We run several warehouses and want a driverless low-lift pallet truck that fetches a loaded pallet, carries it to a marked place and returns without staff. We own the machines and pay for every repair, so our fitters must be able to change worn parts with hand tools and a hoist.

The halls are dry, indoors and shared with people on foot. Trucks share doors and a 2,000 kg goods lift with other traffic. Loaded pallets stand up to 1,600 mm high.

The pallets are block pallets, 1,219 mm deep and 1,016 mm wide, entered from the 1,016 mm side. Their outer blocks are 620 mm apart and the middle ones are up to 150 mm wide. Bottom boards are up to 22 mm thick, with 90 mm clear above them. The underside is open to the floor from 740 to 870 mm behind the entry edge.

| Need | Target or limit |
|---|---|
| Payload | 1,500 kg, centred 600 mm from the fork face |
| Lift | at least 90 mm, within 4 s |
| Size over everything | 1,850 long, 1,050 wide, 2,150 mm high |
| Turning radius, laden or empty | 1,550 mm at most |
| Own mass | 500 kg at most |
| Speed, housing first | at least 1.1 m/s |
| Door sills | up to 10 mm, laden or empty |
| Supply | 48 V, 2.7 kW of motors in all |
| Running time | 6 h; half the charge back in 40 min, unattended |
| Placing a pallet | within 15 mm |
| New drive tyre | two fitters, 2 h |
| Standards | ISO 3691-4, EN 1175 |
| Volume | 300 a year |
| Cost to build | about €20,000 |

**Design reasoning**

**What carries the pallet**

The payload weighs 14,715 N and sits 600 mm out from the fork face. A counterbalanced truck would need well over a tonne of ballast, and the goods lift leaves me 500 kg for the whole machine. So the fork tips must stand on the floor, on load rollers.

The pallet's open zone, 740 to 870 mm behind its edge, is the only place where they can come down. I put one roller in each fork on a swinging arm. With 74 mm rollers and a 120 mm arm, the wheel covers 744 to 867 mm from lowered to raised. For 100 mm of lift, a 110 mm arm would need about 132 mm of the 130 mm available. The same zone keeps me from a wheel much over 80 mm.

With the forks up, the rollers stand 1,135 mm from the drive wheel. They take 14,715 × 931 / 1,135 = 12.1 kN of the payload, or 6 kN each, against a rating of 900 kg. The drive wheel carries about 2,500 N empty. Laden it carries 5,600 N as the forks take the load, and about 5,100 N at full lift.

**Turning with a long load**

Two driven wheels, one each side, would steer by speed difference and save the steering gear. But the truck would then turn about those wheels, and drag the load rollers, which can't swivel, sideways under 12 kN. One steered drive on the centre line, turned 90°, makes the truck pivot between its load rollers instead. The bumper then sweeps 1,313 + 16 = 1,329 mm with the forks up and 1,378 mm with them down.

The battery stands beside the drive. Behind it, even laid across, it would add 135 mm to the length and to the turning radius.

The traction motor gives 5 N·m at 3,000 rpm. Through 28:1 and a 230 mm wheel that is 1.29 m/s and, after losses, 125 N·m, or 1,090 N at the tread. Rolling 1,920 kg at 2 per cent resistance takes 380 N. The motor stands upright and doesn't turn with the wheel, so its cables never twist. A 400 W motor steers through a 35:1 gearbox and a 20 to 123 tooth pair, and gives 240 N·m. Scrubbing a standing, laden tyre takes about 0.6 × 5,600 N × 70 mm / 4 = 59 N·m. The gearbox hangs in a crossed roller bearing rated at 135 kN static, far above the wheel load.

The drive alone would let the housing rock, so it needs castors. Rigid ones, on a 10 mm hump, would lift the drive wheel 13 mm off the floor. Two separately sprung ones would let the truck lean. I join both with a box beam on two arms in rubber bushes, so they rise together. Each side has a spring of 535 N, with 11 mm of give and 6 mm of droop.

**Lifting heel and tip together**

Payload and forks need about 16 kN. A 40 mm cylinder at 160 bar gives 20 kN, and 2.2 l/min lifts 100 mm in 3.4 s. Closed valves hold the load without power.

Guiding the carriage in rails would mean straight, machined channels and rollers that wear. I use a parallelogram of cranks and links instead: laser-cut plates on lined bushes, which a fitter can press out. The carriage swings 6 mm away from the wall at half lift and comes back.

The same cranks push a rod in each fork, which swings the roller arm down, so one cylinder raises both ends. At the start each roller carries about 6.1 kN on a 120 mm lever against the rod's 32 mm, so the rod pushes with 23 kN. That force sizes most of the linkage:

- The 40 × 20 mm rod would buckle at about 80 kN over 818 mm.
- A 25 mm heel pin bears on two 20 mm bushes at 23 MPa.
- Each crank turns on a chromed 40 mm stub. Its 29 kN at 19 mm from the support gives about 90 MPa.
- The fork, a channel 173 × 60 × 5 mm, takes the thrust 37 mm below its centroid. That is 0.85 kN·m. The payload, if it all pressed at its load centre, would add 6 kN × 133 mm = 0.8 kN·m. With the direct pull that makes about 190 MPa at the flange edges, where S355 yields at 355.

A threaded clevis at each heel sets the forks level. The forks measure 600 mm over both, which leaves 10 mm to each outer block. Acetal runners carry them over the bottom boards.

**Plates, not tools**

There are some sixty different plate and sheet pieces. At even €5,000 a tool, stamping or casting them would put €1,000 on each of the first 300 trucks. The cost aim therefore decides for laser cutting, bending and welding, with S355 in the load path, S235 for plain brackets and DC01 for covers. Most of the lift's pins are turned from 42CrMo4 and chromed. Wheels, gearbox, motors, bearing, cylinder and power pack are bought.

Welding distorts, so the lift's pivots are reamed in line after the last seam has cooled. That fixes their place: 157 mm behind the wall's front face, where a reamer passes behind the 122 mm deep side plates, or 43 mm in front of it.

**Seeing, stopping and charging**

A lidar has to look over a 1,600 mm load lifted about 75 mm, so an arch carries it, with a clear view from 1,910 mm up. Its plate tilts in slots for levelling. Two safety scanners look out through a 34 mm slit round the housing's foot, above a bumper. Fork tip sensors watch the other way, where the truck is held to 0.3 m/s. Carriage rim and beam stay 26 mm from the wall, so that the gap doesn't trap fingers.

Regaining half the charge in a break rules out lead-acid. A 51.2 V, 40 Ah lithium iron phosphate battery takes 20 Ah at 40 A in 30 min through contacts on the side plate. The worst sum of currents is 70 + 20 + 25 + 6 = 121 A, and it gives 200 A for 10 s. The electrics sit on one panel behind the wall, with plugs facing the fitter. Two cables cross the lift in hanging loops of 53 and 69.5 mm radius, nearly nine and ten cable diameters.

**Building and repairing it**

The castor axle comes up from below, the carriage is pinned on from the front, and the drive comes in from behind on its own plate. Battery, panel, arch, console and shell follow. For a new tyre the shell slides off after six screws, and its two light strips are unplugged. Then the drive's cables are unplugged, six M10 screws come out, and the drive lifts 160 mm off its two dowels and leaves rearward over the 144 mm high end plate. The console stays on the chassis, so its wiring stays connected.

**Check against the brief**

- Payload: met for a resting load on the figures above; the welds' fatigue is to be worked out, and a proof load is to be tested.
- Lift: met, 100 mm in 3.4 s.
- Size: met, 1,675 long, 932 wide over the lifting eyes, 1,950 mm high.
- Turning: met, 1,329 mm forks up and 1,378 mm forks down.
- Mass: met, about 420 kg.
- Speed: met, 1.29 m/s.
- Sills: met empty, on paper, if the forks are first raised about 10 mm, as their runners hang only 7 mm off the floor. The castors ask 2 × 535 N × 24.5 / 25 = 1.05 kN at the edge; the grip for it, 0.6 × 2,500 N = 1.5 kN, is to be tested. Missed laden: a square 10 mm edge asks about 11 kN of the small load rollers, and the drive peaks at 3 kN. No roller large enough fits the open zone, so I ask the buyer: may the sills on laden routes get a ramp 200 mm long on each side? The push then falls to (12.1 + 0.5) kN × 10 / 200 + 0.38 kN = 1.01 kN.
- Supply: met, 1.5 + 0.8 + 0.4 = 2.7 kW at 48 V.
- Running time: to be tested. 2,048 Wh over 6 h allows 340 W on average. Laden travel alone takes 380 N × 1.29 m/s = 490 W, so the share of driving must be worked out first; too much of it needs a larger battery. Charging is met, 30 min.
- Placing and tyre change: to be tested. The drive weighs about 65 kg, sits under the console and has no lifting point yet, so a hoist hook that reaches in from behind must be designed.
- Standards: to be tested. Forks first, the tip sensors see only a narrow strip ahead of each fork, not the load's 1,016 mm. A full-width detector must be added, unless the risk assessment shows that 0.3 m/s suffices.
- Volume: not shown; the shop hours for 300 a year are to be worked out.
- Cost: not costed. Untooled plate work, one drive, one cylinder and bought units serve it.

One weak spot I can't accept: if the load rollers lift off the floor in an empty emergency stop, the forks then drop back. Of the empty truck's 4,120 N the rollers carry only about 530 N. With the forks up its centre of gravity lies about 430 mm high, so they lift at 530 × 1,135 / 430 = 1.4 kN of braking. An 8 N·m spring brake would give 8 × 28 / 0.115 = 1.95 kN. The motor therefore has a 4 N·m brake, which gives 0.97 kN, or 1.1 kN with the gearbox's losses, and the drive is set to brake with 4 N·m at most. That still holds the laden truck with its rollers on a sill's ramp, where they pull with (12.1 + 0.5) kN × 10 / 200 = 0.63 kN. Starting forks first tips the empty truck the same way, and the drive's peak of 3 kN would lift the rollers. The controller therefore limits that start to 1 m/s², which takes 420 kg × 1 m/s² = 0.42 kN.

The price is a longer laden stop: 1.29² × 1,920 / (2 × 974) = 1.64 m, twice that of the stronger brake. With 0.65 m for the half second before the brake bites, and some room for the scanners' error, their fields reach 2.5 m ahead of the bumper at full speed. Before release, a test must show that the rollers stay down and that the laden truck stops within the fields.

Some other weak spots stay open. The rated drive force with the wheel at 90° may lean the empty truck by about 1°. The controller limits speed past 45°, but that doesn't cap the force, so it must limit the torque there too; how far is to be worked out. Pallets with a board across the open zone, or with narrower openings, don't suit.

design.py (build123d, millimetres) builds the pieces and their assembly, and ends with product, the parts list, where each made piece names the folder of its shop programs. Its other words: bodies: what moves as one, the first standing still; joins: how the copies of a body hold; joints: a tree, each at 0 in the pose drawn; stops: copies that meet at the end of a range; loops: pins that close a linkage; couples: gears, screws, belts and cables; rolls: how it runs on the floor; springs: their two ends; cables: drawn only; order: each copy with the way it comes from, and how far; show: about six seconds of the product at work; along: threaded on before the wire is fixed; carries: the load of its use; yearly: how many are made in a year; spec: the ratings, loads, sizes and flows of such a product; drives: what moves each axis; tools: tool points with their payload; unit: two parts of one bought reducer or screw. Part 1 of 5:

FILE: design.py
"""Autonomous pallet mover: a driverless low-lift pallet truck for 1,500 kg.

x runs across the truck, the forks point to -y, z is up. y = 0 is the fork side of the housing's wall.
"""
import math
from collections import defaultdict
from contextlib import contextmanager

from build123d import *


# ---- Housing
HALF, TOP, SILL = 395, 1000, 35  # half width, height, ground clearance
WALL, SIDE, COLUMN = 8, 10, 122  # wall and side plate thickness, depth of the side plates
INSIDE = HALF - SIDE
TOP_PLATE, TAB_T = 8, 6
STOP_AT, STOP_WELL, STOP_SUNK, STOP_T, STOP_L = (62, 920), 58, 28, 4, 47  # the stop buttons sit in wells in the side plates
LAMP_AT, LAMP_SIZE, LAMP_PITCH, LAMP_THREAD = (64, 723), (60, 120), 140, (4, 5, 7.5)  # thread, its depth, its pilot hole's
EYE_AT, SIDE_HOLE_AT = (62, 622), (32, 227)
CHARGE_AT, CHARGE_SIZE, CHARGE_PITCH = (68, 508), (120, 88, 31), 84
CHARGE_POLE, CHARGE_COLLAR, CHARGE_STUD = 23.5, (40, 72, SIDE + 4), 35  # the block's collar takes both studs through the side plate, and stands 4 inside it
CONTACT_NUT, CABLE_LUG, LOCK_WASHER = 6.8, (16, 2, 32), 2  # the lug: ring, thickness, length from the stud
PANEL_X = 340
PANEL_SCREWS = [(s * PANEL_X, z) for s in (-1, 1) for z in (820, 940)]
PANEL_FEET = [(s * PANEL_X, 632) for s in (-1, 1)]  # this pair lies behind the carriage, and goes in from the housing
SKIRT, SKIRT_TOP, SKIRT_CORNER = 5, 100, 40
TURN_Y, SKIRT_R = -900, 1313  # the skirt's end is an arc about the raised load rollers
BUMPER, BUMPER_Z, BUMPER_H = 16, 36, 18
GUARD, GUARD_Z = 10, 134  # the plate over the scanners, which also carries the battery
SHELF = GUARD_Z + GUARD
DUCT, DUCT_AT = 25, (228, 290)  # all grommets are of one size; cables from the skirt rise here
SCANNER_AT, SCANNER_EAR, SCANNER_HEAD, SCANNER_SCREW_Z = (348, 312), 42, 52, 82
COVER, COVER_Z, COVER_R = 2, 152, 20
COVER_SIDE, COVER_END, COVER_CHAMFER = 250, 390, 50
SLOPE_Y, SLOPE = 155, 30
COVER_TAB_Y, COVER_HOLE = 134, 6.5
COVER_SCREWS, COVER_TOP_SCREWS = [(COVER_TAB_Y, z) for z in (168, 414, 830)], [(x, COVER_TAB_Y) for x in (-130, 130)]
STRIP_Y, STRIP_Z, STRIP_H, STRIP_RUN = 176, 197, 16, 110  # status light round each corner
DISPLAY_AT, DISPLAY_CUT, DISPLAY_SCREWS = (0, -135), (190, 120), (206, 100)  # on the slope
CONSOLE_HOLES = {"Start button": (-185, -110), "Sounder": (-245, -110), "Key switch": (185, -95), "Charging socket": (255, -95), "Aerial": (-215, -165)}
ISOLATOR_AT, ISOLATOR_D, ISOLATOR_SCREWS, ISOLATOR_POLE, ISOLATOR_L = (215, -170), 52, (54, 54), 13, 60  # the battery's main switch
CONSOLE_GAP, CONSOLE_RIB_X, CONSOLE_RIB_T = 1, 155, 3  # the console stays on the chassis when the shell comes off
SHELL_PIN_AT, HANDLE_AT, HANDLE_CUT, HANDLE_PITCH = (272, 318), (130, 600), (100, 36), 120
PANEL_HOLE, PANEL_NOTCH = 22.3, (3.2, 24.1)  # IEC 60947-5-1 hole for 22 mm devices, and its notch against turning

# ---- Arch and lidar head
ARCH_OUT, ARCH_IN, ARCH_TOP, ARCH_UNDER, ARCH_R = 380, 340, 1725, 1694, 55
ARCH_FRONT, ARCH_BACK, ARCH_SHEET, FOOT = 6, 112, 3, 8
ARCH_Y = (ARCH_FRONT + ARCH_BACK) / 2
FOOT_SCREWS, ARCH_DUCT = [(322, 28), (322, 90)], (360, ARCH_Y)
HEAD_HALF, HEAD_FRONT, HEAD_BACK, HEAD_TOP = 70, -10, 120, 1855
HEAD_T, LIDAR_PLATE_T = 2, 4
HEAD_SCREWS = [(x, y) for x in (-52, 52) for y in (28, 90)]
LEVEL_SCREWS = [(y, 1836) for y in (12, 98)]
BACK_SCREW_X, BACK_SCREW_Z, HEAD_STRIP_T = 61, (1770, 1817), 4
LIDAR_Y, LIDAR_BODY, LIDAR_TOP = 42, 60, 1950
LIDAR_SCREWS = [(x, LIDAR_Y + y) for x in (-20, 20) for y in (-5, 20)]
JUNCTION_SCREWS, LIDAR_DUCT = [(-35, 3), (15, 3)], (0, 98)
HOOD_HALF, HOOD_TOP, HOOD_FRONT, HOOD_BACK = 92, 1910, -15, 125
HOOD_SCREWS = [(x, y) for x in (-50, 50) for y in (10, 100)]

# ---- Forks and carriage: for pallets with 620 or more between their outer blocks, and no bottom board from 740 to 870 behind their edge, where the rollers stand
FORK_L, FORK_W, FORK_H, FORK_TOP, FORK_T, FORK_SPREAD = 1150, 173, 60, 85, 5, 600
TRACK, FORK_R = (FORK_SPREAD - FORK_W) / 2, 12.5  # outer radius of the bends
FACE, FACE_T, FRAME_T = -96, 2, 8  # the carriage's face, towards the pallet
LOAD_CENTRE = 600  # of the rated load, from that face
FRAME_BACK = FACE + FACE_T + FRAME_T
TIP, NOSE, NOSE_TAPER, NOSE_R, NOSE_T = FACE - FORK_L, -1130, 10, 36, 4  # the flanges end at NOSE, and the nose cheeks go on from there
NOSE_BEND, NOSE_SLOPE = -1142, 6  # the tip lies 11 lower, and slips under the deck boards
TIP_SENSOR_Y, TIP_SENSOR_Z, TIP_SENSOR_W = (-1234, -1178), (44, 68), 36  # a wedge under the nose sets it level
TIP_SCREWS, TIP_SINK, TIP_LEAD, TIP_LEAD_HOLE = [(0, -1196), (0, -1220)], 0.6, (-1198, 58), 10
ENTRY_AT, ENTRY_D, ENTRY_W, ENTRY_BORE, HANGER_T = (-1100, 26), 40, 50, 10.2, 6
SKID_Z, SKID_T, SKID_KNEE, SKID_RISE = 13, 4, -1135, 18
RUNNER_T, RUNNER_Z, RUNNER_RISE, RUNNER_SINK = 15, 7, 9, 1  # acetal runners lift the forks over bottom boards of up to 22, going in and coming out
ENTRY_RUNNER_X, ENTRY_RUNNER_SCREWS, EXIT_RUNNER_SCREWS = 37, (-1115, -1040), (-20, 20)
PAD_THREAD = (4, 8, 11)  # thread, its depth, its pilot hole's
CONDUIT_AT, CONDUIT_Y, CONDUIT_D, CONDUIT_WALL = (140, 74), -610, 12, 1  # takes the tip sensor's lead past arm and rod
CONDUIT_L = 1000
CARRIAGE_FOOT, CARRIAGE_HEAD, CARRIAGE_LOW, CARRIAGE_TOP, CARRIAGE_R = 380, 352, 68, 706, 95
RIM_BACK, LIP, LIP_T, LIP_LOW = -26, (-36, -1.5), 2, 85  # rim, beam and the ribs' heads stay 25 from the wall, as ISO 13854 asks for fingers; a soft lip closes the gap
CASTOR_ROOM = 81  # the carriage's lower edges clear a castor that swivels at the top of its travel
NOTCH_HALF, NOTCH_Z = 70, 672  # for the pallet camera
FACE_SCREWS = [(-345, 100), (345, 100)]
LEDGE_SCREWS, CAMERA_SCREWS, LEDGE_T = [(100, -45), (205, -45)], [(-45, -52), (45, -52)], 6
RIB_X, RIB_T = 252, 20
FLAP_X, FLAP_HINGE, FLAP_TILT = 133, (-107, 222), 11  # the flaps that feel the pallet
FLAP_SPRING_Z, FLAP_SCREW_Z, FLAP_W, FLAP_Z = 164, 115, 86, (100, 254)
FLAP_TONGUE, FLAP_TOP_SCREWS = 44, [(x, 245) for x in (-31, 31)]  # the flap's head is narrow, and leaves the base's upper screws free
FLAP_SEAT, FLAP_CUT = FACE + FACE_T, (100, 262)  # the bases sit on the carriage plate, in cut-outs of its cover: width and top
FLAP_T, FLAP_STUD = 2, -60  # the stud that seats the spring, below the hinge
FLAP_GUARD, FLAP_STOP = 24.5, 17  # the pallet bears on the base's flanges, not on flap or switch
FLAP_SENSOR = (FLAP_X - 21, -115, 152)  # a 10 mm switch, 70 below the hinge, is on over the pallet's last 11 mm
FLAP_SPRING = (12, 1, 30.4)  # outside, wire, fitted length
FLAP_COILS, FLAP_FREE = 6, 38
HUB_AT, HUB_PITCH = (-110, 400), 110  # sensor hub on the carriage
LOOP_TIE, LOOP_Y, LOOP_Z = (-40, 400), -30, 330  # the two cables that cross the lift hang from a tie on the carriage to their glands, and turn in half circles below this height

# ---- Lift linkage: a parallelogram of cranks and links, and a push rod to each roller arm
STROKE = 100
PIN, BUSH, LINK, GAP, LUG = 20, 23, 20, 22, 12  # pins f7 in bushes; links run between lugs
GRIP = GAP + 2 * LUG
HEEL_PIN, HEEL_BUSH, HEEL_GRIP, HEEL_EYE = 25, 28, GAP + 2 * LINK, 18.5  # a bush in each cheek of the rod's clevis: 23 kN at 23 MPa
PIVOT_Y, LINK_RUN = -43, 200  # the chassis' pivots lie behind the side plates, where a reamer reaches them in the finished weldment
CHASSIS_Y = PIVOT_Y + LINK_RUN
CRANK_Z, LINK_Z, CYLINDER_Z, CYLINDER_CLOSED = 112, 480, 270, 275
CRANK_LEVER, CRANK_LEAN, CRANK_TUBE, CRANK_TUBE_WALL, CRANK_TUBE_L = 70.5, 38, 55, 7, 2 * RIB_X - 4
CRANK_SLOT_TOP, CRANK_SLOT_END, HEEL_GATE = 255, CHASSIS_Y + 28, (80, 112)  # in the wall, and in the guard plate; the clevis dips into a gate in the wall's foot
LUG_TIE_AT = (93, 470)  # its fore edge and its underside
CRANK_BUSH, BUSH_SEAT, SHIM_T = (44, 40, 30), 34, 1.5  # outside, inside, length; the shims are picked to suit the welded ribs
STUB_FLANGE, STUB_L, STUB_CIRCLE, STUB_FILLET = (74, 12), 53, 58, 2  # the cranks turn on two stubs, whose flanges are screwed to the heel ribs: 29 kN each, at 90 MPa
ARM_AT, ARM_L, ARM_LEVER, ARM_LEAN, ARM_TUBE = (-829, 34), 120, 34, 20, 30
ROLLER_D, ROLLER_W, ROLLER_SPACER, PAD_T = 74, 93, 2, 15
ROLLER_AT = (-ARM_L, ROLLER_D / 2 - ARM_AT[1])  # from the arm's pivot
ARM_W = ROLLER_W + 1 + 2 * (ROLLER_SPACER + LUG)
PAD_X = FORK_W / 2 - FORK_T - PAD_T
ARM_TUBE_L, ARM_EYE = 2 * PAD_X - 4.6, 16.5
CRANK_PIN = (CRANK_LEVER * math.sin(math.radians(CRANK_LEAN)), -CRANK_LEVER * math.cos(math.radians(CRANK_LEAN)))
ARM_PIN = (ARM_LEVER * math.sin(math.radians(ARM_LEAN)), ARM_LEVER * math.cos(math.radians(ARM_LEAN)))
ROD_HEEL = (PIVOT_Y + CRANK_PIN[0], CRANK_Z + CRANK_PIN[1])
ROD_TIP = (ARM_AT[0] + ARM_PIN[0], ARM_AT[1] + ARM_PIN[1])
ROD_L, ROD_W, ROD_H = math.dist(ROD_HEEL, ROD_TIP), 40, 20
YOKE_W, YOKE = ARM_W - 2 * (LUG + 1 + LINK), (20, 80)  # the rod's wide end carries an eye beside each arm cheek: width, and from where to where
ROD_CLEAR, ROD_BLOCK = 60, (HEEL_GRIP, 25, 36)  # at the heel a clevis is screwed on, and sets the fork level: wide, thick, high
ROD_END_L, ROD_THREAD, ROD_SLOT = 100, (20, 1.5, 55), 40  # thread, pitch, length
ROD_END_AT = ROD_L - ROD_CLEAR + 3 - ROD_END_L
PLAY, END_PLAY, TIGHT = 0.05, 0.8, 0.04  # of a pin in its bush, across and along; of a bush in its seat
PINS = {"Pivot pin": (PIN, GRIP, (26, 4), 19, 1.3, 2.5), "Roller axle": (PIN, ARM_W, (23, 3), 19, 1.3, 1.7),  # diameter, grip, head, DIN 471 groove, its width, tail
        "Heel pin": (HEEL_PIN, HEEL_GRIP, (30, 4), 23.9, 1.3, 2.5)}
SHAFTS = {"Entry axle": (10, ENTRY_W + 2 + 2 * HANGER_T, 8, 1.05, 2), "Flap pin": (6, FLAP_W, 4, 0.75, 2)}  # diameter, grip, DIN 6799 groove, its width, tail
ARM_PIVOT_L = FORK_W - 1
BEAM_Z = CYLINDER_Z + CYLINDER_CLOSED - PIVOT_Y
BEAM_HOLE_X = -125  # vents the beams, and passes the camera's cable
CHASSIS_BEAM, CARRIAGE_BEAM = (40, 80, 4, 20), (RIM_BACK - FRAME_BACK, 60, 5, DUCT)  # deep, high, wall, hole
LIMIT_X, LIMIT_Z = RIB_X + RIB_T / 2, 400  # the two lift sensors look at a pad on the rib
PORT_X, PORT_Z, FERRULE = 43, 50, 45  # the cylinder's banjo points up; a hose end is stiff for this length
PISTON_NOSE, BREATHER_Z = (30, 8), 176  # the nose keeps the port open when the piston is home
HOSE_HOLE, HOSE_Y, GLANDS = (PORT_X, 420), 65, [(-172, 420), (-140, 420)]

# ---- Running gear: a rigid drive, so that the payload presses its wheel down, and two castors on one sprung axle
CASTOR_AT, CASTOR_D, CASTOR_W, CASTOR_TRAIL, CASTOR_TOP = (335, -38), 70, 34, 20, 100
CASTOR_PLATE, CASTOR_SCREWS, SEAT_T = (56, 76), [(x, y) for x in (-19.5, 19.5) for y in (-29, 29)], 15
SWING_BEAM, SWING_BEAM_AT, SWING_BEAM_L = (50, 50, 4), (70, CASTOR_TOP - 25), 742  # the axle's beam makes both castors rise together, so that they give to a sill but not to a lean
SWING_PIVOT, SWING_BUSH, SWING_SCREW = (250, 60), (32, 18, LINK + 4), 12  # rubber bushes, which also damp: outside, the sleeve's outside and its length
BUMP, DROOP = 11, 6  # the castors give way to a 10 mm sill, or a crest of 5 per cent, with the drive wheel on the floor
SPRING_D, SPRING_WIRE, SPRING_L, SPRING_COILS, SPRING_FREE = 42, 6, 74, 4.5, 82.5  # 535 N each; the drive wheel carries 2,550 N empty and 5,600 N laden
SPRING_Z, BUFFER_D, DROOP_SCREW = CASTOR_TOP + SEAT_T, 25, (10, 16, 8, 13)  # ISO 7379: shoulder, head, thread, its length
BRACKET_Z, BRACKET_T = SPRING_Z + SPRING_L, 10
DROOP_SCREW_L = SPRING_L + BRACKET_T + DROOP
CASTOR_HOOD, CASTOR_HOOD_Z, CASTOR_HOOD_T = (69, 82), 95, 3  # wide and deep: the carriage's rim slides past its smooth wall, nearer than 8, and never clears its top
BAY, BAY_END, BAY_PLATE = TRACK - GAP / 2 - LUG, 372, 6  # half width and end of the drive bay
STEER_Y, WHEEL_D, WHEEL_W, WHEEL_SCREWS = 235, 230, 70, (80, 5)
MODULE, RING_TEETH, PINION_TEETH, BACKLASH = 2, 123, 20, 0.12
RING_Z, RING_W, RING_BOSS, RING_BOSS_D = 272, 20, 3, 160
PINION_W, PINION_BORE, KEYWAY = 22, 16, (5, 2.3)  # DIN 6885
CENTRES, PINION_ANGLE = MODULE * (RING_TEETH + PINION_TEETH) / 2, -45
PINION_AT = (CENTRES * math.cos(math.radians(PINION_ANGLE)), CENTRES * math.sin(math.radians(PINION_ANGLE)))
SLEW_BORE, SLEW_OD, SLEW_W, SLEW_INNER, SLEW_OUTER, SLEW_SINK = 115, 240, 28, 139, 217, (14, 8.6)  # RU178G: twelve counterbored holes in each ring
SLEW_Z, SLEW_SEAT, SLEW_SCREWS = RING_Z + RING_W + RING_BOSS, SLEW_OD + 0.1, 12
DRIVE_T, DRIVE_SEAT, DRIVE_RELIEF = 20, 2, (190, 4)
DRIVE_Z = SLEW_Z + SLEW_W - DRIVE_SEAT
DRIVE_TOP = DRIVE_Z + DRIVE_T
MOTOR_PILOT, MOTOR_CIRCLE, STEER_PILOT, STEER_CIRCLE = 110, 145, 40, 86  # 130 and 60 mm servo frames
STEER_SCREWS = [(PINION_AT[0] + u, PINION_AT[1] + v) for u, v in [(s * STEER_CIRCLE / 2, 0) for s in (-1, 1)] + [(0, s * STEER_CIRCLE / 2) for s in (-1, 1)]]
ZERO_AT, ZERO_Z, TOOLING_HOLES = (133, 33), 260, [(125, 95), (138, -144)]  # the zero switch looks at the edge of the gearbox's helical stage
LEDGE_IN, LEDGE_Y = 152, (-80, 120)  # the drive plate lies on two ledges, and the drive lifts out between them
DRIVE_SCREWS, DRIVE_DOWEL, DOWEL = [(171, y) for y in (-65, 20, 105)], (171, -22), 8
WHEEL_RATIO, STEER_RATIO = (4, 7), 35  # helical and bevel stage; planetary gearbox
AXLE_Z, SHAFT_X, SPUR_Z = WHEEL_D / 2, 75, (241, 253)  # the gearbox: wheel shaft, upright shaft, helical stage
GEARBOX_BEARINGS = {"Wheel shaft bearing": (62, 35, 18), "Upright shaft bearing": (40, 17, 12), "Input bearing": (62, 35, 14), "Coupling bearing": (80, 50, 16),
                    "Wheel shaft seal": (52, 35, 4)}

# ---- Supply and controls
BATTERY_X, BATTERY_SIZE, CLAMP_T, CLAMP_PITCH, CLAMP_HOLE = -312, (135, 232, 420), 4, 40, 24
BATTERY_TOP, BATTERY_END = SHELF + BATTERY_SIZE[2], WALL + BATTERY_SIZE[1]
PACK_AT, PACK_PITCH, PACK_AXIS = (250, 405), 50, (62, 0)
PACK_MOUNTS = [(PACK_AT[0] + s * PACK_PITCH / 2, PACK_AT[1]) for s in (-1, 1)]
PACK_SCREWS = [(PACK_AXIS[0] + s * 42, s * 42) for s in (-1, 1)]
PANEL_Y, PANEL_T = WALL + 7, 5
TRUNK_Z, TRUNK_SIZE, SLOT_PITCH, SLOT_W = {"power": 648, "signal": 836}, (700, 60, 80), 20, 14  # two slotted wiring ducts: long, high, deep
TRUNK_SCREWS = (-300, -100, 100, 300)
UPPER_ROW, LOWER_ROW, DEVICE_DEEP, DEVICE_EAR = (926, 92), (742, 100), 75, 12  # middle and height of the rows of devices
PLUG, PLUG_PITCH = (12, 16, 18), (24, 30)  # plugs stand on the devices' faces, proud of the ducts, with room for the fingers all round
TERRACE, TERMINAL_DROP, TERMINAL_LIFT = (44, 50), 20, 5  # heavy leads end in lugs on M6 studs, on a step of this height and depth, in line with the power duct's slots
DEVICES = {  # x, row, width in slots; then its plugs and its studs, from the left
    "Socket relay": (-275, UPPER_ROW, 2, "pilot out in", ""),
    "Navigation computer": (-205, UPPER_ROW, 5, "camera supply battery aerial lidar safety display board drives", ""),
    "Converter": (-105, UPPER_ROW, 5, "key plus computer lidar safety board traction steering minus", ""),
    "Safety controller": (35, UPPER_ROW, 9, "socket left_stop left_scanner carriage computer contactor precharge supply traction steering start "
                                            "brake traction_encoder steering_encoder right_scanner right_stop board valve pump bumper", ""),
    "Main fuse": (-300, LOWER_ROW, 3, "socket converter precharge", "battery charge contactor"),
    "Main contactor": (-230, LOWER_ROW, 2, "coil", "out in"),
    "Precharge relay": (-170, LOWER_ROW, 2, "before coil after", ""),
    "Minus bar": (-110, LOWER_ROW, 4, "converter socket steering", "battery plate pump traction"),
    "Branch fuse": (-40, LOWER_ROW, 3, "precharge steering", "in traction pump"),
    "Traction drive": (60, LOWER_ROW, 5, "supply computer feedback torque_off steering", "U V W plus minus"),
    "Steering drive": (150, LOWER_ROW, 4, "feedback supply traction torque_off motor", "plus minus"),
    "Pump contactor": (230, LOWER_ROW, 2, "coil", "in out"),
    "Charge contactor": (290, LOWER_ROW, 4, "coil", "fuse bar minus plus")}
BOARD_SOCKETS = {name: (50 - SLOT_PITCH * k, -34) for k, name in enumerate(("left", "coils", "CAN", "supply", "sensors", "right"))}
RISER_Y, RISER_TIES, TIE_REACH, TIE_LIFT, DRIVE_TIE = 190, (345, 500), 17, 10, (143, -35)  # the leads from the skirt are tied to the bay cheeks
BOARD_AT, BOARD_SIZE, BOARD_HOLES, BOARD_T, BOARD_LIFT = (210, 930), (160, 100), (150, 90), 1.6, 10

# ---- Screws; all go in with medium threadlocker
CAP_HEADS = {3: (5.5, 2.5), 4: (7, 3), 5: (8.5, 4), 6: (10, 5), 8: (13, 6), 10: (16, 8), 12: (18, 10)}  # ISO 4762: head, key
BUTTON_HEADS = {4: (7.6, 2.2, 2.5), 5: (9.5, 2.75, 3), 6: (10.5, 3.3, 4), 8: (14, 4.4, 5)}  # ISO 7380: head, height, key
SUNK_HEAD = 2.24  # ISO 10642: head, in diameters
PITCHES = {3: 0.5, 4: 0.7, 5: 0.8, 6: 1, 8: 1.25, 10: 1.5, 12: 1.75, 20: 2.5}


# ================================================================ Sketches that several pieces use
def polar(r, angle):
    return r * math.cos(math.radians(angle)), r * math.sin(math.radians(angle))


def circle_of(d, count, start=0):
    return [polar(d / 2, start + 360 * k / count) for k in range(count)]


def corners_of(w, h, at=(0, 0)):
    return [(at[0] + a * w / 2, at[1] + b * h / 2) for a in (-1, 1) for b in (-1, 1)]


def both_sides(*corners):
    """The right half of an outline, followed by its mirror image."""
    return [*corners, *[(-c[0], *c[1:]) for c in reversed(corners)]]


def outline(*corners):
    """A face through corners (u, v), or (u, v, radius) where they are rounded."""
    points = [Vector(c[:2]) for c in corners]
    if sum(a.cross(b).Z for a, b in zip(points, points[1:] + points[:1])) < 0:
        return outline(*reversed(corners))
    ends, edges = [], []
    for k, corner in enumerate(corners):
        here = points[k]
        back, ahead = (points[k - 1] - here).normalized(), (points[(k + 1) % len(points)] - here).normalized()
        radius, half = corner[2] if len(corner) > 2 else 0, math.radians(back.get_angle(ahead)) / 2
        ends.append((here + back * radius / math.tan(half), here + ahead * radius / math.tan(half)))
        if radius:
            edges.append(Edge.make_three_point_arc(ends[-1][0], here + (back + ahead).normalized() * (radius / math.sin(half) - radius), ends[-1][1]))
    edges += [Edge.make_line(a[1], b[0]) for a, b in zip(ends, ends[1:] + ends[:1])]
    face = Face(Wire.combine(edges)[0])
    return face if face.normal_at().Z > 0 else -face


def bent(thickness, radius, *path):
    """The section of a bent sheet: the metal lies left of the path; radius is the inner one, unless a corner names its own."""
    points = [Vector(p[:2]) for p in path]
    lefts = [Vector(a.Y - b.Y, b.X - a.X).normalized() for a, b in zip(points, points[1:])]
    near, far = [], []
    for k, point in enumerate(points):
        before, after = lefts[max(k - 1, 0)], lefts[min(k, len(lefts) - 1)]
        other = point + (before + after) * thickness / (1 + before.dot(after))
        inner, turn = path[k][2] if len(path[k]) > 2 else radius, before.cross(after).Z
        radii = (0, 0) if abs(turn) < 1e-9 else (inner + thickness, inner) if turn > 0 else (inner, inner + thickness)
        near.append((point.X, point.Y, radii[0]))
        far.append((other.X, other.Y, radii[1]))
    return outline(*near, *reversed(far))


def lever(*eyes):
    """The outline round eyes (u, v, radius), given anticlockwise."""
    ways = [math.degrees(math.atan2(b[1] - a[1], b[0] - a[0]) - math.acos((a[2] - b[2]) / math.dist(a[:2], b[:2]))) for a, b in zip(eyes, eyes[1:] + eyes[:1])]
    edges = []
    for k, eye in enumerate(eyes):
        on = lambda e, angle: Vector(e[:2]) + Vector(polar(e[2], angle))
        sweep = (ways[k] - ways[k - 1]) % 360
        edges.append(Edge.make_three_point_arc(on(eye, ways[k - 1]), on(eye, ways[k] - sweep / 2), on(eye, ways[k])))
        edges.append(Edge.make_line(on(eye, ways[k]), on(eyes[(k + 1) % len(eyes)], ways[k])))
    return Face(Wire(edges))


def gear(teeth):
    """A 20 degree involute spur gear with a tooth on +x."""
    pitch = MODULE * teeth / 2
    base, tip, root = pitch * math.cos(math.radians(20)), pitch + MODULE, pitch - 1.25 * MODULE
    involute = lambda r: math.degrees(math.tan(math.acos(base / r)) - math.acos(base / r))
    half = lambda r: math.degrees((math.pi * MODULE - BACKLASH) / 4 / pitch) + involute(pitch) - involute(r)
    start, step = max(base, root + 0.3 * MODULE), 360 / teeth
    toe = half(start) + math.degrees(0.1 * MODULE / root)
    edges = []
    for k in range(teeth):
        at = lambda r, angle: polar(r, k * step + angle)
        for s in (-1, 1):
            edges.append(Edge.make_line(at(root, s * toe), at(start, s * half(start))))
            edges.append(Edge.make_three_point_arc(at(start, s * half(start)), at(pitch, s * half(pitch)), at(tip, s * half(tip))))
        edges.append(Edge.make_line(at(tip, -half(tip)), at(tip, half(tip))))
        edges.append(Edge.make_line(at(root, toe), at(root, step - toe)))
    return Face(Wire.combine(edges)[0])


def holes(d, *places):
    """Round holes in the sketch that is being drawn."""
    with Locations(*places):
        Circle(d / 2, mode=Mode.SUBTRACT)


def window(w, h, r, *places):
    with Locations(*places):
        RectangleRounded(w, h, r, mode=Mode.SUBTRACT)


def lead_in(piece, *diameters, size=0.5):
    """Chamfers both mouths of the bores of these diameters."""
    mouths = [e for e in piece.edges().filter_by(GeomType.CIRCLE) if e.is_closed and any(abs(2 * e.radius - d) < 0.01 for d in diameters)]
    chamfer(mouths, size)


def block(x, y, z, mode=Mode.ADD):
    """A box between pairs of coordinates."""
    with Locations((sum(x) / 2, sum(y) / 2, sum(z) / 2)):
        Box(abs(x[1] - x[0]), abs(y[1] - y[0]), abs(z[1] - z[0]), mode=mode)


def drum(d, low, high, *places, plane=Plane.XY, mode=Mode.ADD):
    """Cylinders square to a plane, from low to high."""
    with Locations(*[plane.location * Pos(*p, (low + high) / 2) for p in places or [(0, 0)]]):
        Cylinder(d / 2, abs(high - low), mode=mode)


def bore(d, low, high, *places, plane=Plane.XY):
    drum(d, low, high, *places, plane=plane, mode=Mode.SUBTRACT)


def across(y):
    """The upright plane across the truck at y; its normal points to the forks."""
    return Plane.XZ.offset(-y)


SLOPE_PLANE = Plane((0, SLOPE_Y, TOP), (-1, 0, 0), (0, math.sin(math.radians(SLOPE)), math.cos(math.radians(SLOPE))))
NOSE_PLANE = Plane((0, NOSE_BEND, FORK_TOP), (1, 0, 0), (0, *polar(1, 90 + NOSE_SLOPE)))
COVER_CORNER = (HALF - (COVER_END - COVER_SIDE) * math.tan(math.radians(COVER_CHAMFER)), COVER_END)


def skirt_plan(inset, front):
    """The plan of the skirt's outer face, moved inward by inset: sides, corners, short flats and the end arc."""
    flat, corner_x = 6, HALF - SKIRT_CORNER
    reach = math.hypot(SKIRT_R - SKIRT_CORNER, flat)
    corner = Vector(corner_x, TURN_Y + math.sqrt(reach**2 - corner_x**2))
    angle = math.degrees(math.acos(corner_x / reach) + math.asin(flat / reach))
    on_corner = lambda a: corner + Vector(polar(SKIRT_CORNER - inset, a))
    on_end = lambda a: Vector(0, TURN_Y) + Vector(polar(SKIRT_R - inset, a))
    right = [Vector(HALF - inset, front), on_corner(0), on_corner(angle / 2), on_corner(angle), on_end(angle)]
    left = [Vector(-p.X, p.Y) for p in right]
    return Face(Wire([Edge.make_line(left[0], right[0]), Edge.make_line(*right[:2]), Edge.make_three_point_arc(*right[1:4]), Edge.make_line(*right[3:]),
                      Edge.make_three_point_arc(right[4], on_end(90), left[4]),
                      Edge.make_line(left[4], left[3]), Edge.make_three_point_arc(left[3], left[2], left[1]), Edge.make_line(left[1], left[0])]))


def carriage_plan(inset):
    """The carriage seen from the forks, moved inward by inset."""
    foot, head = CARRIAGE_FOOT - inset, CARRIAGE_HEAD - inset
    return [(foot, CARRIAGE_LOW), (head, CARRIAGE_TOP - inset, CARRIAGE_R - inset)]


def strip_path(longer):
    end = Vector(HALF, COVER_SIDE) + Vector(polar(STRIP_RUN + longer, 90 + COVER_CHAMFER))
    return (HALF, STRIP_Y - longer), (HALF, COVER_SIDE), (end.X, end.Y)


def nose_top(y):
    return FORK_TOP - (NOSE_BEND - y) * math.tan(math.radians(NOSE_SLOPE))


def device_size(name):
    _, (_, high), slots, *_ = DEVICES[name]
    return slots * SLOT_PITCH - 2, high


def ear_screws(name):
    """Where the screws of a device on the panel lie, from its middle."""
    w, h = device_size(name)
    return corners_of(w - 24, h + DEVICE_EAR) if w > 90 else [(0, s * (h + DEVICE_EAR) / 2) for s in (-1, 1)]


def plugs(name):
    """Where each plug stands on a device's face, to its left and upward. The rows are staggered, so that no cable runs over another plug."""
    (_, h), words, (across_pitch, row_pitch) = device_size(name), DEVICES[name][3].split(), PLUG_PITCH
    rows, top = (2, h / 2 - 12) if DEVICES[name][4] else (3, row_pitch)
    return {word: (((len(words) - 1) / 2 - k) * across_pitch / rows, top - k % rows * row_pitch) for k, word in enumerate(words)}


def terminals(name):
    """How far each stud of a device lies to its left."""
    words = DEVICES[name][4].split()
    return {word: ((len(words) - 1) / 2 - k) * SLOT_PITCH for k, word in enumerate(words)}


# ================================================================ Chassis weldment
def make_wall():
    with BuildPart() as wall:
        with BuildSketch(across(WALL)):
            x, seat, over = CASTOR_AT[0], CASTOR_PLATE[0] / 2 + 2.5, SPRING_Z + BUMP + 4
            gate, lintel = HEEL_GATE
            crank = [(TRACK - gate / 2, SILL), (TRACK - gate / 2, lintel, 8), (TRACK - GAP / 2, lintel), (TRACK - GAP / 2, CRANK_SLOT_TOP, 5), (TRACK + GAP / 2, CRANK_SLOT_TOP, 5),
                     (TRACK + GAP / 2, lintel), (TRACK + gate / 2, lintel, 8)]
            castor = [(x - 60, CASTOR_HOOD_Z), (x - seat, CASTOR_HOOD_Z), (x - seat, over, 3), (x + seat, over, 3), (x + seat, CASTOR_HOOD_Z),
                      (INSIDE - 1, CASTOR_HOOD_Z), (INSIDE - 1, SILL)]  # room for a castor to swivel, and for its seat to rise
            add(outline(*both_sides(*crank, *castor, (HALF, SILL), (HALF, TOP))))
            window(GAP, 130, 3, *[(s * TRACK, LINK_Z + 50) for s in (-1, 1)])  # guide links
            holes(5.5, *PANEL_SCREWS)
            holes(5, *PANEL_FEET)
            holes(DUCT, HOSE_HOLE)
            holes(16, *GLANDS)
            holes(12, (LIMIT_X, LIMIT_Z), (LIMIT_X, LIMIT_Z + STROKE))
            holes(6, *[(BATTERY_X + s * CLAMP_PITCH / 2, BATTERY_TOP + CLAMP_HOLE) for s in (-1, 1)])
        extrude(amount=WALL)
    return wall.part


def side_plate(side):
    with BuildPart() as plate:
        with BuildSketch(Plane.YZ):
            add(outline((WALL, SILL), (COLUMN, SILL), (COLUMN, TOP), (WALL, TOP)))
            holes(STOP_WELL, STOP_AT)
            window(*LAMP_SIZE, 4, LAMP_AT)
            holes(21, EYE_AT)
            holes(22, SIDE_HOLE_AT)
            if side > 0:  # the charging contacts
                window(CHARGE_COLLAR[0] + 1, CHARGE_COLLAR[1] + 1, 10, CHARGE_AT)
                holes(6, *[(CHARGE_AT[0] + s * CHARGE_PITCH / 2, CHARGE_AT[1]) for s in (-1, 1)])
        extrude(amount=side * SIDE)
        bore(LAMP_THREAD[0], 0, side * LAMP_THREAD[1], *[(LAMP_AT[0], LAMP_AT[1] + s * LAMP_PITCH / 2) for s in (-1, 1)], plane=Plane.YZ)
        bore(3.3, 0, side * LAMP_THREAD[2], *[(LAMP_AT[0], LAMP_AT[1] + s * LAMP_PITCH / 2) for s in (-1, 1)], plane=Plane.YZ)
    return plate.part


def make_right_side_plate():
    return side_plate(1)


def make_left_side_plate():
    return side_plate(-1)


def make_top_plate():
    with BuildPart() as plate:
        with BuildSketch():
            add(outline(*both_sides((INSIDE, WALL), (INSIDE, COLUMN))))
            holes(8, *both_sides(*FOOT_SCREWS))
            holes(DUCT, *both_sides(ARCH_DUCT))
        extrude(amount=TOP_PLATE)
    return plate.part


def make_bay_cheek():
    behind = SWING_BEAM_AT[0] + SWING_BEAM[0] / 2 + 5
    notch = [(WALL, HEEL_GATE[1]), (behind, HEEL_GATE[1], 10), (behind, SILL)]  # for the rod's clevis and the castors' beam
    with BuildPart() as cheek:
        with BuildSketch(Plane.YZ):
            add(outline(*notch, (BAY_END, SILL), (BAY_END, DRIVE_Z), (312, DRIVE_Z, 20), (300, 440, 20), (195, 575, 30), (WALL, 575)))
            window(120, 90, 20, (100, 405))
            window(200, 75, 25, (235, 247))
            holes(PIN, *[(CHASSIS_Y, z) for z in (CRANK_Z + STROKE / 2, LINK_Z + STROKE / 2)])
            holes(SWING_SCREW, SWING_PIVOT)
            holes(5, *[(RISER_Y + TIE_REACH, z) for z in RISER_TIES])
        extrude(amount=LUG / 2, both=True)
        lead_in(cheek, PIN)
        with Locations(*[Pos(-LUG / 2, *p) * Rot(0, -90, 0) for p in PACK_MOUNTS]):
            CounterSinkHole(5.5, SUNK_HEAD * 5, LUG, 90)
    return cheek.part


def lug(reach, base, aside=0):
    with BuildPart() as piece:
        with BuildSketch(Plane.YZ):
            add(lever((0, 0, 22), (-reach, aside, base / 2)))
            with Locations((-reach, aside)):
                Rectangle(base, 2 * base, align=(Align.MAX, Align.CENTER), mode=Mode.SUBTRACT)
            holes(PIN, (0, 0))
        extrude(amount=LUG / 2, both=True)
        lead_in(piece, PIN)
    return piece.part


def make_long_lug():
    """Stands on the wall beside the guide link's slot; its far end lies on the lug tie."""
    z, low, end = LINK_Z + STROKE / 2, LUG_TIE_AT[1] + LUG, CHASSIS_Y + 22
    with BuildPart() as piece:
        with BuildSketch(Plane.YZ):
            add(outline((WALL, low), (end, low), (end, z + 22, 22), (WALL, z + 22)))
            holes(PIN, (CHASSIS_Y, z))
        extrude(amount=LUG / 2, both=True)
        lead_in(piece, PIN)
    return piece.part


def make_lug_tie():
    """Joins the long lug to the bay cheek, under the guide link, so that the wall isn't bent."""
    with BuildPart() as tie:
        with BuildSketch():
            add(outline((BAY + LUG, LUG_TIE_AT[0]), (BAY + LUG, CHASSIS_Y + 16), (TRACK + GRIP / 2 + 5, CHASSIS_Y + 16, 3), (TRACK + GRIP / 2 + 5, LUG_TIE_AT[0], 3)))
        extrude(amount=LUG)
    return tie.part


def make_crank_lug():
    """A rib from the wall to the end of the crank's slot: it is let into the guard plate, and its heel lies on that plate."""
    z, low, heel = CRANK_Z + STROKE / 2, GUARD_Z - 12, CRANK_SLOT_END + 40
    with BuildPart() as piece:
        with BuildSketch(Plane.YZ):
            add(outline((WALL, low), (CRANK_SLOT_END, low, 5), (CRANK_SLOT_END, SHELF), (heel, SHELF), (heel, SHELF + 8, 3), (CHASSIS_Y + 18, z + 24, 25), (WALL, z + 24)))
            holes(PIN, (CHASSIS_Y, z))
        extrude(amount=LUG / 2, both=True)
        lead_in(piece, PIN)
    return piece.part


def make_short_lug():
    return lug(-PIVOT_Y, 70)


def make_beam_lug():
    return lug(-PIVOT_Y, CARRIAGE_BEAM[0] - 14, FRAME_BACK + CARRIAGE_BEAM[0] / 2 - PIVOT_Y)


def box_beam(deep, high, wall, vent, length):
    with BuildPart() as beam:
        with BuildSketch(Plane.YZ):
            RectangleRounded(deep, high, 2 * wall)
            RectangleRounded(deep - 2 * wall, high - 2 * wall, wall, mode=Mode.SUBTRACT)
        extrude(amount=length / 2, both=True)
        if vent:
            bore(vent, -high, high, (BEAM_HOLE_X, 0))
    return beam.part


def make_chassis_beam():
    return box_beam(*CHASSIS_BEAM, 2 * BAY)


def make_bay_plate():
    with BuildPart() as plate:
        with BuildSketch(across(BAY_END + BAY_PLATE)):
            add(outline(*both_sides((BAY + LUG, SILL), (BAY + LUG, SHELF))))
        extrude(amount=BAY_PLATE)
    return plate.part


def make_drive_ledge():
    with BuildPart() as ledge:
        with BuildSketch():
            add(outline((BAY, LEDGE_Y[0]), (BAY, LEDGE_Y[1]), (LEDGE_IN, LEDGE_Y[1], 6), (LEDGE_IN, LEDGE_Y[0], 6)))
            holes(10, *DRIVE_SCREWS)
            holes(DOWEL, DRIVE_DOWEL)
        extrude(amount=DRIVE_T)
    return ledge.part


def make_guard_plate():
    with BuildPart() as plate:
        with BuildSketch():
            add(skirt_plan(0, COLUMN))
            add(outline(*both_sides((INSIDE, WALL), (INSIDE, COLUMN))))
            add(outline(*both_sides((TRACK + GRIP / 2, 0), (TRACK + GRIP / 2, CRANK_SLOT_END), (BAY + LUG, CRANK_SLOT_END), (BAY + LUG, BAY_END + BAY_PLATE))), mode=Mode.SUBTRACT)
            holes(6, *[(BATTERY_X + s * CLAMP_PITCH / 2, BATTERY_END + CLAMP_HOLE) for s in (-1, 1)])
            holes(DUCT, *both_sides(DUCT_AT))  # scanner and bumper cables
            holes(8, *both_sides(SHELL_PIN_AT))
        extrude(amount=GUARD)
    return plate.part


def make_skirt():
    with BuildPart() as skirt:
        with BuildSketch():
            add(skirt_plan(0, COLUMN))
            add(skirt_plan(SKIRT, COLUMN - 10), mode=Mode.SUBTRACT)
        extrude(amount=SKIRT_TOP - SILL)
        bore(8, INSIDE, HALF, (COLUMN + 30, BUMPER_Z + BUMPER_H / 2 - SILL), plane=Plane.YZ)  # the bumper's lead
        bore(6, -HALF, HALF, (SCANNER_AT[1], SCANNER_SCREW_Z - SILL), plane=Plane.YZ)
    return skirt.part


def make_skirt_lid():
    x, y = SCANNER_AT
    with BuildPart() as lid:
        with BuildSketch():
            add(skirt_plan(SKIRT, COLUMN))
            add(outline(*both_sides((BAY + LUG, 0), (BAY + LUG, BAY_END + BAY_PLATE))), mode=Mode.SUBTRACT)
            holes(SCANNER_HEAD + 2, *both_sides(SCANNER_AT))
            holes(5, *both_sides((x - SCANNER_EAR, y), (x, y - SCANNER_EAR)))
            holes(DUCT, *both_sides(DUCT_AT))
        extrude(amount=SKIRT)
    return lid.part


def make_castor_hood():
    """Carries the spring's bracket, and keeps fingers from the spring and from under the carriage's rim. Its inner leg is short, for the brake's punch."""
    wide, deep = CASTOR_HOOD
    with BuildPart() as hood:
        with BuildSketch():
            add(bent(CASTOR_HOOD_T, CASTOR_HOOD_T, (-wide / 2, 50 - deep), (-wide / 2, -deep), (wide / 2, -deep), (wide / 2, 0)))
        extrude(amount=BRACKET_Z - CASTOR_HOOD_Z)
    return hood.part


def make_castor_bracket():
    """The spring and the buffer bear under it, and the droop screw's head on top."""
    wide, deep = CASTOR_HOOD
    with BuildPart() as bracket:
        with BuildSketch():
            add(outline(*both_sides((wide / 2, -deep, 2 * CASTOR_HOOD_T), (wide / 2, 0))))
            with Locations((0, CASTOR_AT[1] + 1)):
                SlotOverall(22, DROOP_SCREW[0] + 1, rotation=90, mode=Mode.SUBTRACT)
        extrude(amount=BRACKET_T)
    return bracket.part


def make_stop_bracket():
    deep = STOP_SUNK - SIDE
    with BuildPart() as bracket:
        with BuildSketch(Plane.XZ):
            add(bent(STOP_T, STOP_T, (-40, deep), (-40, -STOP_T), (40, -STOP_T), (40, deep)))
        extrude(amount=30, both=True)
        bore(PANEL_HOLE, -STOP_T, 0)
        block((0, PANEL_NOTCH[1] - PANEL_HOLE / 2), (-PANEL_NOTCH[0] / 2, PANEL_NOTCH[0] / 2), (-STOP_T, 0), Mode.SUBTRACT)
    return bracket.part


def make_cover_tab():
    with BuildPart() as tab:
        with BuildSketch(Plane.YZ):
            root = COLUMN - COVER_TAB_Y
            add(outline((root, -20), (9, -20, 5), (9, 20, 5), (root, 20)))
            holes(5, (0, 0))
        extrude(amount=TAB_T / 2, both=True)
    return tab.part


# ================================================================ Outer cover
def cover_block(inset):
    """The room that the cover shuts in, under its sloping top."""
    shift = inset * math.tan(math.radians(COVER_CHAMFER / 2)), inset * math.tan(math.radians(45 - COVER_CHAMFER / 2))
    with BuildPart() as room:
        with BuildSketch(Plane.XY.offset(COVER_Z)):
            add(outline(*both_sides((HALF - inset, COLUMN + 0.5), (HALF - inset, COVER_SIDE - shift[0], COVER_R - inset), (COVER_CORNER[0] - shift[1], COVER_END - inset, COVER_R - inset))))
        extrude(amount=TOP - COVER_Z)
        split(bisect_by=SLOPE_PLANE, keep=Keep.BOTTOM)
    return room.part


def make_cover_shell():
    sides = [f for f in cover_block(0).faces() if abs(f.normal_at().Z) < 0.01 and f.normal_at().Y > -0.9]
    with BuildPart() as shell:
        for face in sides:
            thicken(face, amount=-COVER)
        with BuildSketch(Plane.XY.offset(STRIP_Z)):  # slots for the status lights
            add(bent(COVER, COVER_R - COVER, *strip_path(2)))
            add(bent(COVER, COVER_R - COVER, *both_sides(*strip_path(2))[3:]))
        extrude(amount=STRIP_H / 2 + 0.3, both=True, mode=Mode.SUBTRACT)
        bore(COVER_HOLE, -HALF, HALF, *COVER_SCREWS, plane=Plane.YZ)
        with BuildSketch(across(COVER_END)):  # vents, low for the drive and high for the panel
            with Locations((0, 300), (0, 760)):
                with GridLocations(110, 14, 3, 6):
                    SlotOverall(90, 5)
            with Locations(*both_sides(HANDLE_AT)):  # two handles
                RectangleRounded(*HANDLE_CUT, 6)
                with GridLocations(HANDLE_PITCH, 1, 2, 1):
                    Circle(2.25)
        extrude(amount=COVER, mode=Mode.SUBTRACT)
    return shell.part


def make_shell_foot():
    """Carries the shell on the guard plate; its slot finds a screw's head."""
    x, y = SHELL_PIN_AT
    on_chamfer = lambda u: (u, COVER_SIDE + (HALF - u) / math.tan(math.radians(COVER_CHAMFER)), 3)
    with BuildPart() as foot:
        with BuildSketch():
            add(outline((x - 22, y - 18, 3), (x - 13, y - 18), (x - 7, y - 8), (x - 7, y + 8, 6), (x + 7, y + 8, 6), (x + 7, y - 8), (x + 13, y - 18), (x + 22, y - 18, 3),
                        on_chamfer(x + 22), on_chamfer(x - 22)))
        extrude(amount=COVER_Z - SHELF)
    return foot.part


def make_cover_top():
    inset = COVER + CONSOLE_GAP
    end = (COVER_END - inset, TOP - (COVER_END - inset - SLOPE_Y) * math.tan(math.radians(SLOPE)))
    slope = cover_block(inset).faces().filter_by(lambda f: f.normal_at().dot(SLOPE_PLANE.z_dir) > 0.99)[0]
    with BuildPart() as top:
        with BuildSketch(Plane.YZ):
            add(bent(COVER, 2, end, (SLOPE_Y, TOP), (COLUMN + 0.5, TOP)))
        extrude(amount=HALF - inset, both=True)
        with BuildSketch(SLOPE_PLANE):  # trimmed to the shell's chamfers
            with Locations((0, -180)):
                Rectangle(2 * HALF, 300)
            add(SLOPE_PLANE.to_local_coords(slope), mode=Mode.SUBTRACT)
            with Locations(DISPLAY_AT):
                RectangleRounded(DISPLAY_CUT[0] + 1, DISPLAY_CUT[1] + 1, 2)
            with Locations(*corners_of(*DISPLAY_SCREWS, DISPLAY_AT)):
                Circle(2.25)
            with Locations(*CONSOLE_HOLES.values()):
                Circle(PANEL_HOLE / 2)
            with Locations(ISOLATOR_AT):
                Circle(ISOLATOR_D / 2 + 0.5)
                with GridLocations(*ISOLATOR_SCREWS, 2, 2):
                    Circle(2.25)
        extrude(amount=2 * COVER, both=True, mode=Mode.SUBTRACT)
        bore(COVER_HOLE, TOP - COVER, TOP, *COVER_TOP_SCREWS)
    return top.part


def make_console_rib():
    """Stiffens the console; its tongue hooks under the top plate."""
    under = lambda run, depth: tuple(SLOPE_PLANE.from_local_coords((0, -run, -COVER - depth)))[1:]
    knee, hook = (SLOPE_Y - COVER * math.tan(math.radians(SLOPE / 2)), TOP - COVER, 4), TOP - TOP_PLATE
    with BuildPart() as rib:
        with BuildSketch(Plane.YZ):
            add(outline(knee, (COLUMN + 1, TOP - COVER), (COLUMN + 1, hook), (90, hook, 5), (90, hook - 18, 5), (*under(20, 30), 30), (*under(250, 12), 5), under(250, 0)))
        extrude(amount=CONSOLE_RIB_T / 2, both=True)
    return rib.part


# ================================================================ Arch and lidar head
def make_arch_face():
    low = TOP + FOOT
    with BuildPart() as face:
        with BuildSketch(Plane.XZ):
            add(outline((ARCH_IN, low), (ARCH_OUT, low), (ARCH_OUT, ARCH_TOP, ARCH_R), (-ARCH_OUT, ARCH_TOP, ARCH_R), (-ARCH_OUT, low), (-ARCH_IN, low),
                        (-ARCH_IN, ARCH_UNDER, 6), (ARCH_IN, ARCH_UNDER, 6)))
        extrude(amount=ARCH_SHEET / 2, both=True)
    return face.part


def make_arch_outer_strap():
    with BuildPart() as strap:
        with BuildSketch(Plane.XZ):
            add(bent(ARCH_SHEET, ARCH_R - ARCH_SHEET, *both_sides((ARCH_OUT, TOP + FOOT), (ARCH_OUT, ARCH_TOP))))
        extrude(amount=(ARCH_BACK - ARCH_FRONT) / 2 - ARCH_SHEET, both=True)
        bore(6.6, ARCH_UNDER, ARCH_TOP, *[(x, y - ARCH_Y) for x, y in HEAD_SCREWS])
        bore(DUCT, ARCH_UNDER, ARCH_TOP)
    return strap.part

def make_arch_inner_strap():
    with BuildPart() as strap:
        with BuildSketch(Plane.XZ):
            add(bent(ARCH_SHEET, 6, *both_sides((-ARCH_IN, TOP + FOOT), (-ARCH_IN, ARCH_UNDER))))
        extrude(amount=(ARCH_BACK - ARCH_FRONT) / 2 - ARCH_SHEET, both=True)
        bore(58, -ARCH_OUT, ARCH_OUT, (0, 1645), plane=Plane.YZ)  # hand holes for drawing the cables in
        with BuildSketch(Plane.XY.offset(ARCH_UNDER)):  # holes for accessories
            with Locations(*both_sides((225, 28), (262, 28))):
                SlotOverall(18, 7)
            with GridLocations(52, 62, 3, 2):
                Circle(3)
        extrude(amount=ARCH_SHEET, mode=Mode.SUBTRACT)
    return strap.part


def make_arch_foot():
    with BuildPart() as foot:
        with BuildSketch():
            add(outline((306, ARCH_FRONT, 6), (ARCH_OUT, ARCH_FRONT), (ARCH_OUT, ARCH_BACK), (306, ARCH_BACK, 6)))
            holes(9, *FOOT_SCREWS)
            holes(DUCT, ARCH_DUCT)
        extrude(amount=FOOT)
    return foot.part


def make_head_pad():
    with BuildPart() as pad:
        with BuildSketch():
            RectangleRounded(130, 86, 6)
            holes(6, *[(x, y - ARCH_Y) for x, y in HEAD_SCREWS])
            holes(DUCT, (0, 0))
        extrude(amount=FOOT)
    return pad.part


def make_head_box():
    with BuildPart() as box:
        with BuildSketch(across(HEAD_BACK - HEAD_T)):
            add(bent(HEAD_T, HEAD_T, *both_sides((-HEAD_HALF, HEAD_TOP - LIDAR_PLATE_T), (-HEAD_HALF, ARCH_TOP))))
        extrude(amount=HEAD_BACK - HEAD_T - HEAD_FRONT)
        bore(6.6, ARCH_TOP, ARCH_TOP + HEAD_T, *HEAD_SCREWS)
        bore(DUCT, ARCH_TOP, ARCH_TOP + HEAD_T, (0, ARCH_Y))
        with BuildSketch(Plane.YZ):  # slots for levelling the lidar
            with Locations(*LEVEL_SCREWS):
                SlotOverall(7, 4.5, rotation=90)
        extrude(amount=HEAD_HALF, both=True, mode=Mode.SUBTRACT)
    return box.part


def make_head_back():
    with BuildPart() as back:
        with BuildSketch(across(HEAD_BACK)):
            add(outline(*both_sides((HEAD_HALF, ARCH_TOP, 4), (HEAD_HALF, HEAD_TOP - LIDAR_PLATE_T))))
            holes(4.5, *both_sides(*[(BACK_SCREW_X, z) for z in BACK_SCREW_Z]))
        extrude(amount=HEAD_T)
    return back.part


def make_head_strip():
    with BuildPart() as strip:
        with BuildSketch(across(HEAD_BACK - HEAD_T)):
            half = HEAD_HALF - HEAD_T - BACK_SCREW_X
            add(outline(*both_sides((half, BACK_SCREW_Z[0] - 8), (half, BACK_SCREW_Z[1] + 8))))
            holes(4, *[(0, z) for z in BACK_SCREW_Z])
        extrude(amount=HEAD_STRIP_T)
    return strip.part


def make_lidar_plate():
    with BuildPart() as plate:
        with BuildSketch(across(HEAD_BACK - 4)):
            add(bent(LIDAR_PLATE_T, LIDAR_PLATE_T, *both_sides((HEAD_HALF - HEAD_T, HEAD_TOP - 28), (HEAD_HALF - HEAD_T, HEAD_TOP))))
        extrude(amount=HEAD_BACK - 4 - HEAD_FRONT)
        bore(4.5, HEAD_TOP - LIDAR_PLATE_T, HEAD_TOP, *LIDAR_SCREWS, *JUNCTION_SCREWS)
        bore(4, HEAD_TOP - LIDAR_PLATE_T, HEAD_TOP, *HOOD_SCREWS)
        bore(DUCT, HEAD_TOP - LIDAR_PLATE_T, HEAD_TOP, LIDAR_DUCT)
        bore(4, -HEAD_HALF, HEAD_HALF, *LEVEL_SCREWS, plane=Plane.YZ)
    return plate.part


def make_lidar_hood():
    """Two vented wings, joined in front of the lidar and behind it by a bar at each end."""
    knee, eave = Vector(HOOD_HALF, 0, HEAD_TOP + 20), Vector(HOOD_HALF - 12, 0, HOOD_TOP)
    middle = (HOOD_FRONT + HOOD_BACK) / 2
    with BuildPart() as hood:
        with BuildSketch(across(HOOD_BACK)):
            add(bent(HEAD_T, HEAD_T, *both_sides((42, HEAD_TOP), (HOOD_HALF - 4, HEAD_TOP), (knee.X, knee.Z), (eave.X, eave.Z))))
        extrude(amount=HOOD_BACK - HOOD_FRONT)
        with BuildSketch(Plane.XY.offset(HOOD_TOP)):
            with Locations((0, middle)):
                RectangleRounded(2 * eave.X - 30, HOOD_BACK - HOOD_FRONT - 24, 8)
        extrude(amount=-HEAD_T, mode=Mode.SUBTRACT)
        bore(5, HEAD_TOP, HEAD_TOP + HEAD_T, *HOOD_SCREWS)
        for s in (-1, 1):
            centre, rise = (knee + eave) / 2, eave - knee
            with BuildSketch(Plane((s * centre.X, middle - 20, centre.Z), (0, 1, 0), (s * rise.Z, 0, -rise.X))):
                with GridLocations(16, 1, 5, 1):
                    SlotOverall(18, 3, rotation=90)
            extrude(amount=-HEAD_T, mode=Mode.SUBTRACT)
    return hood.part


# ================================================================ Forks and carriage
def nose_path():
    return (FORK_W / 2, NOSE), (FORK_W / 2 - (NOSE - TIP) * math.tan(math.radians(NOSE_TAPER)), TIP)


def fork_channel():
    half, under, neck = FORK_W / 2, FORK_TOP - FORK_H, NOSE - FORK_T
    (y, z), reach = ARM_AT, (TIP - NOSE_BEND) / math.cos(math.radians(NOSE_SLOPE))
    with BuildPart() as fork:
        with BuildSketch(Plane.YZ):  # the nose
            add(bent(FORK_T, FORK_R - FORK_T, (neck, FORK_TOP), (NOSE_BEND, FORK_TOP), tuple(NOSE_PLANE.from_local_coords((0, reach - 5)))[1:]))
        extrude(amount=half, both=True)
        with BuildSketch(NOSE_PLANE):
            Rectangle(2 * FORK_W, 2 * FORK_W)
            add(outline(*both_sides((half, NOSE - NOSE_BEND), (nose_path()[1][0], reach, NOSE_R))), mode=Mode.SUBTRACT)
        extrude(amount=2 * FORK_T, both=True, mode=Mode.SUBTRACT)
        block((FORK_R - half, half - FORK_R), (neck, NOSE), (FORK_TOP - FORK_T, FORK_TOP))
        with BuildSketch(across(FRAME_BACK)):  # the channel
            add(bent(FORK_T, FORK_R - FORK_T, *both_sides((half, z - 20), (half, FORK_TOP))))
        extrude(amount=FRAME_BACK - NOSE)
        with BuildSketch(Plane.YZ):  # the flanges keep a lobe round the arm's pivot, and rise towards the tip
            add(outline((0, 0), (0, under), (y + 55, under, 15), (y + 36, z - 20), (y - 36, z - 20), (y - 55, under, 15), (-1010, under, 100), (NOSE, under + 13), (NOSE, 0)))
        extrude(amount=half, both=True, mode=Mode.SUBTRACT)
        with BuildSketch(Plane.XY.offset(FORK_TOP)):  # window over the arm; its wide part stays clear of the bends
            wide = ARM_W / 2 + 1.5
            add(outline(*both_sides((wide, y + 32, 6), (wide, y - 48, 6), (50, y - 48, 3), (50, y - 195, 10))))
        extrude(amount=-FORK_T, mode=Mode.SUBTRACT)
        bore(BUSH, -half, half, ARM_AT, plane=Plane.YZ)
    return fork.part


def make_fork():
    with BuildPart() as fork:
        add(fork_channel())
        with Locations(*[(x, y, nose_top(y) + TIP_SINK) for x, y in TIP_SCREWS]):  # upright, like the sensor's threads
            CounterSinkHole(2.25, 4.6 + 2 * TIP_SINK, 2 * FORK_T, 90)
    return fork.part


def wedge_section():
    under = lambda y: nose_top(y) - FORK_T / math.cos(math.radians(NOSE_SLOPE)) - TIP_SENSOR_Z[1]
    front, back = TIP_SENSOR_Y
    return [(front, 0), (back, 0), (back, under(back)), (front, under(front))]


def make_sensor_wedge():
    """Lies on the tip sensor, and takes out the nose's slope."""
    with BuildPart() as wedge:
        with BuildSketch(Plane.YZ):
            add(outline(*wedge_section()))
        extrude(amount=TIP_SENSOR_W / 2, both=True)
        bore(4.5, 0, 10, *TIP_SCREWS)
    return wedge.part


def nose_cheek(side):
    """Butt-welded to the end of the fork's flange, so that the section stays deep up to the tip."""
    start, corner = [Vector(side * x, y) for x, y in nose_path()]
    along = (corner - start).normalized()
    root = start + along * NOSE_T * math.tan(math.radians(NOSE_TAPER))  # its inner edge meets the flange, and the wedge takes the weld
    path = [(side * 35, TIP), (corner.X, corner.Y), (root.X, root.Y)][::side]
    low, high = FORK_TOP - FORK_H + 13, FORK_TOP - 33
    with BuildPart() as cheek:
        with BuildSketch(Plane.XY.offset(low)):
            add(bent(NOSE_T, NOSE_R - NOSE_T, *path))
        extrude(amount=FORK_TOP - FORK_T - low)
        split(bisect_by=NOSE_PLANE.offset(-FORK_T), keep=Keep.BOTTOM)
        with BuildSketch(Plane(start, along, along.cross(Vector(0, 0, 1)))):
            add(outline((-5, 0), (-5, low), (10, low), (80, high), (155, high), (155, 0)))
        extrude(amount=60, both=True, mode=Mode.SUBTRACT)
    return cheek.part


def make_right_nose_cheek():
    return nose_cheek(1)


def make_left_nose_cheek():
    return nose_cheek(-1)


def make_pivot_pad():
    """Its seams are dressed flush where the exit runner lies."""
    thread, depth, pilot = PAD_THREAD
    with BuildPart() as pad:
        with BuildSketch(Plane.YZ):
            add(outline(*both_sides((30, -20, 4), (30, 26, 4))))
            holes(BUSH, (0, 0))
        extrude(amount=PAD_T / 2, both=True)
        lead_in(pad, BUSH)
        for d, deep in ((thread, depth), (3.3, pilot)):  # for the exit runner
            bore(d, -20, deep - 20, *[(0, y) for y in EXIT_RUNNER_SCREWS])
    return pad.part


def make_skid_hanger():
    """Carries the skid, and runs on under the nose as its rib."""
    y, low, end = ENTRY_AT[0], SKID_Z + SKID_T, TIP + 8
    knee = SKID_KNEE + SKID_T * math.tan(math.radians(SKID_RISE / 2))
    with BuildPart() as hanger:
        with BuildSketch(Plane.YZ):
            add(outline((end, low + (knee - end) * math.tan(math.radians(SKID_RISE)), 8), (knee, low, 10), (y + 30, low), (y + 70, FORK_TOP - FORK_T), (end, FORK_TOP - FORK_T)))
            holes(ENTRY_BORE, ENTRY_AT)
            holes(TIP_LEAD_HOLE, TIP_LEAD)
        extrude(amount=HANGER_T / 2, both=True)
        split(bisect_by=NOSE_PLANE.offset(-FORK_T), keep=Keep.BOTTOM)
    return hanger.part
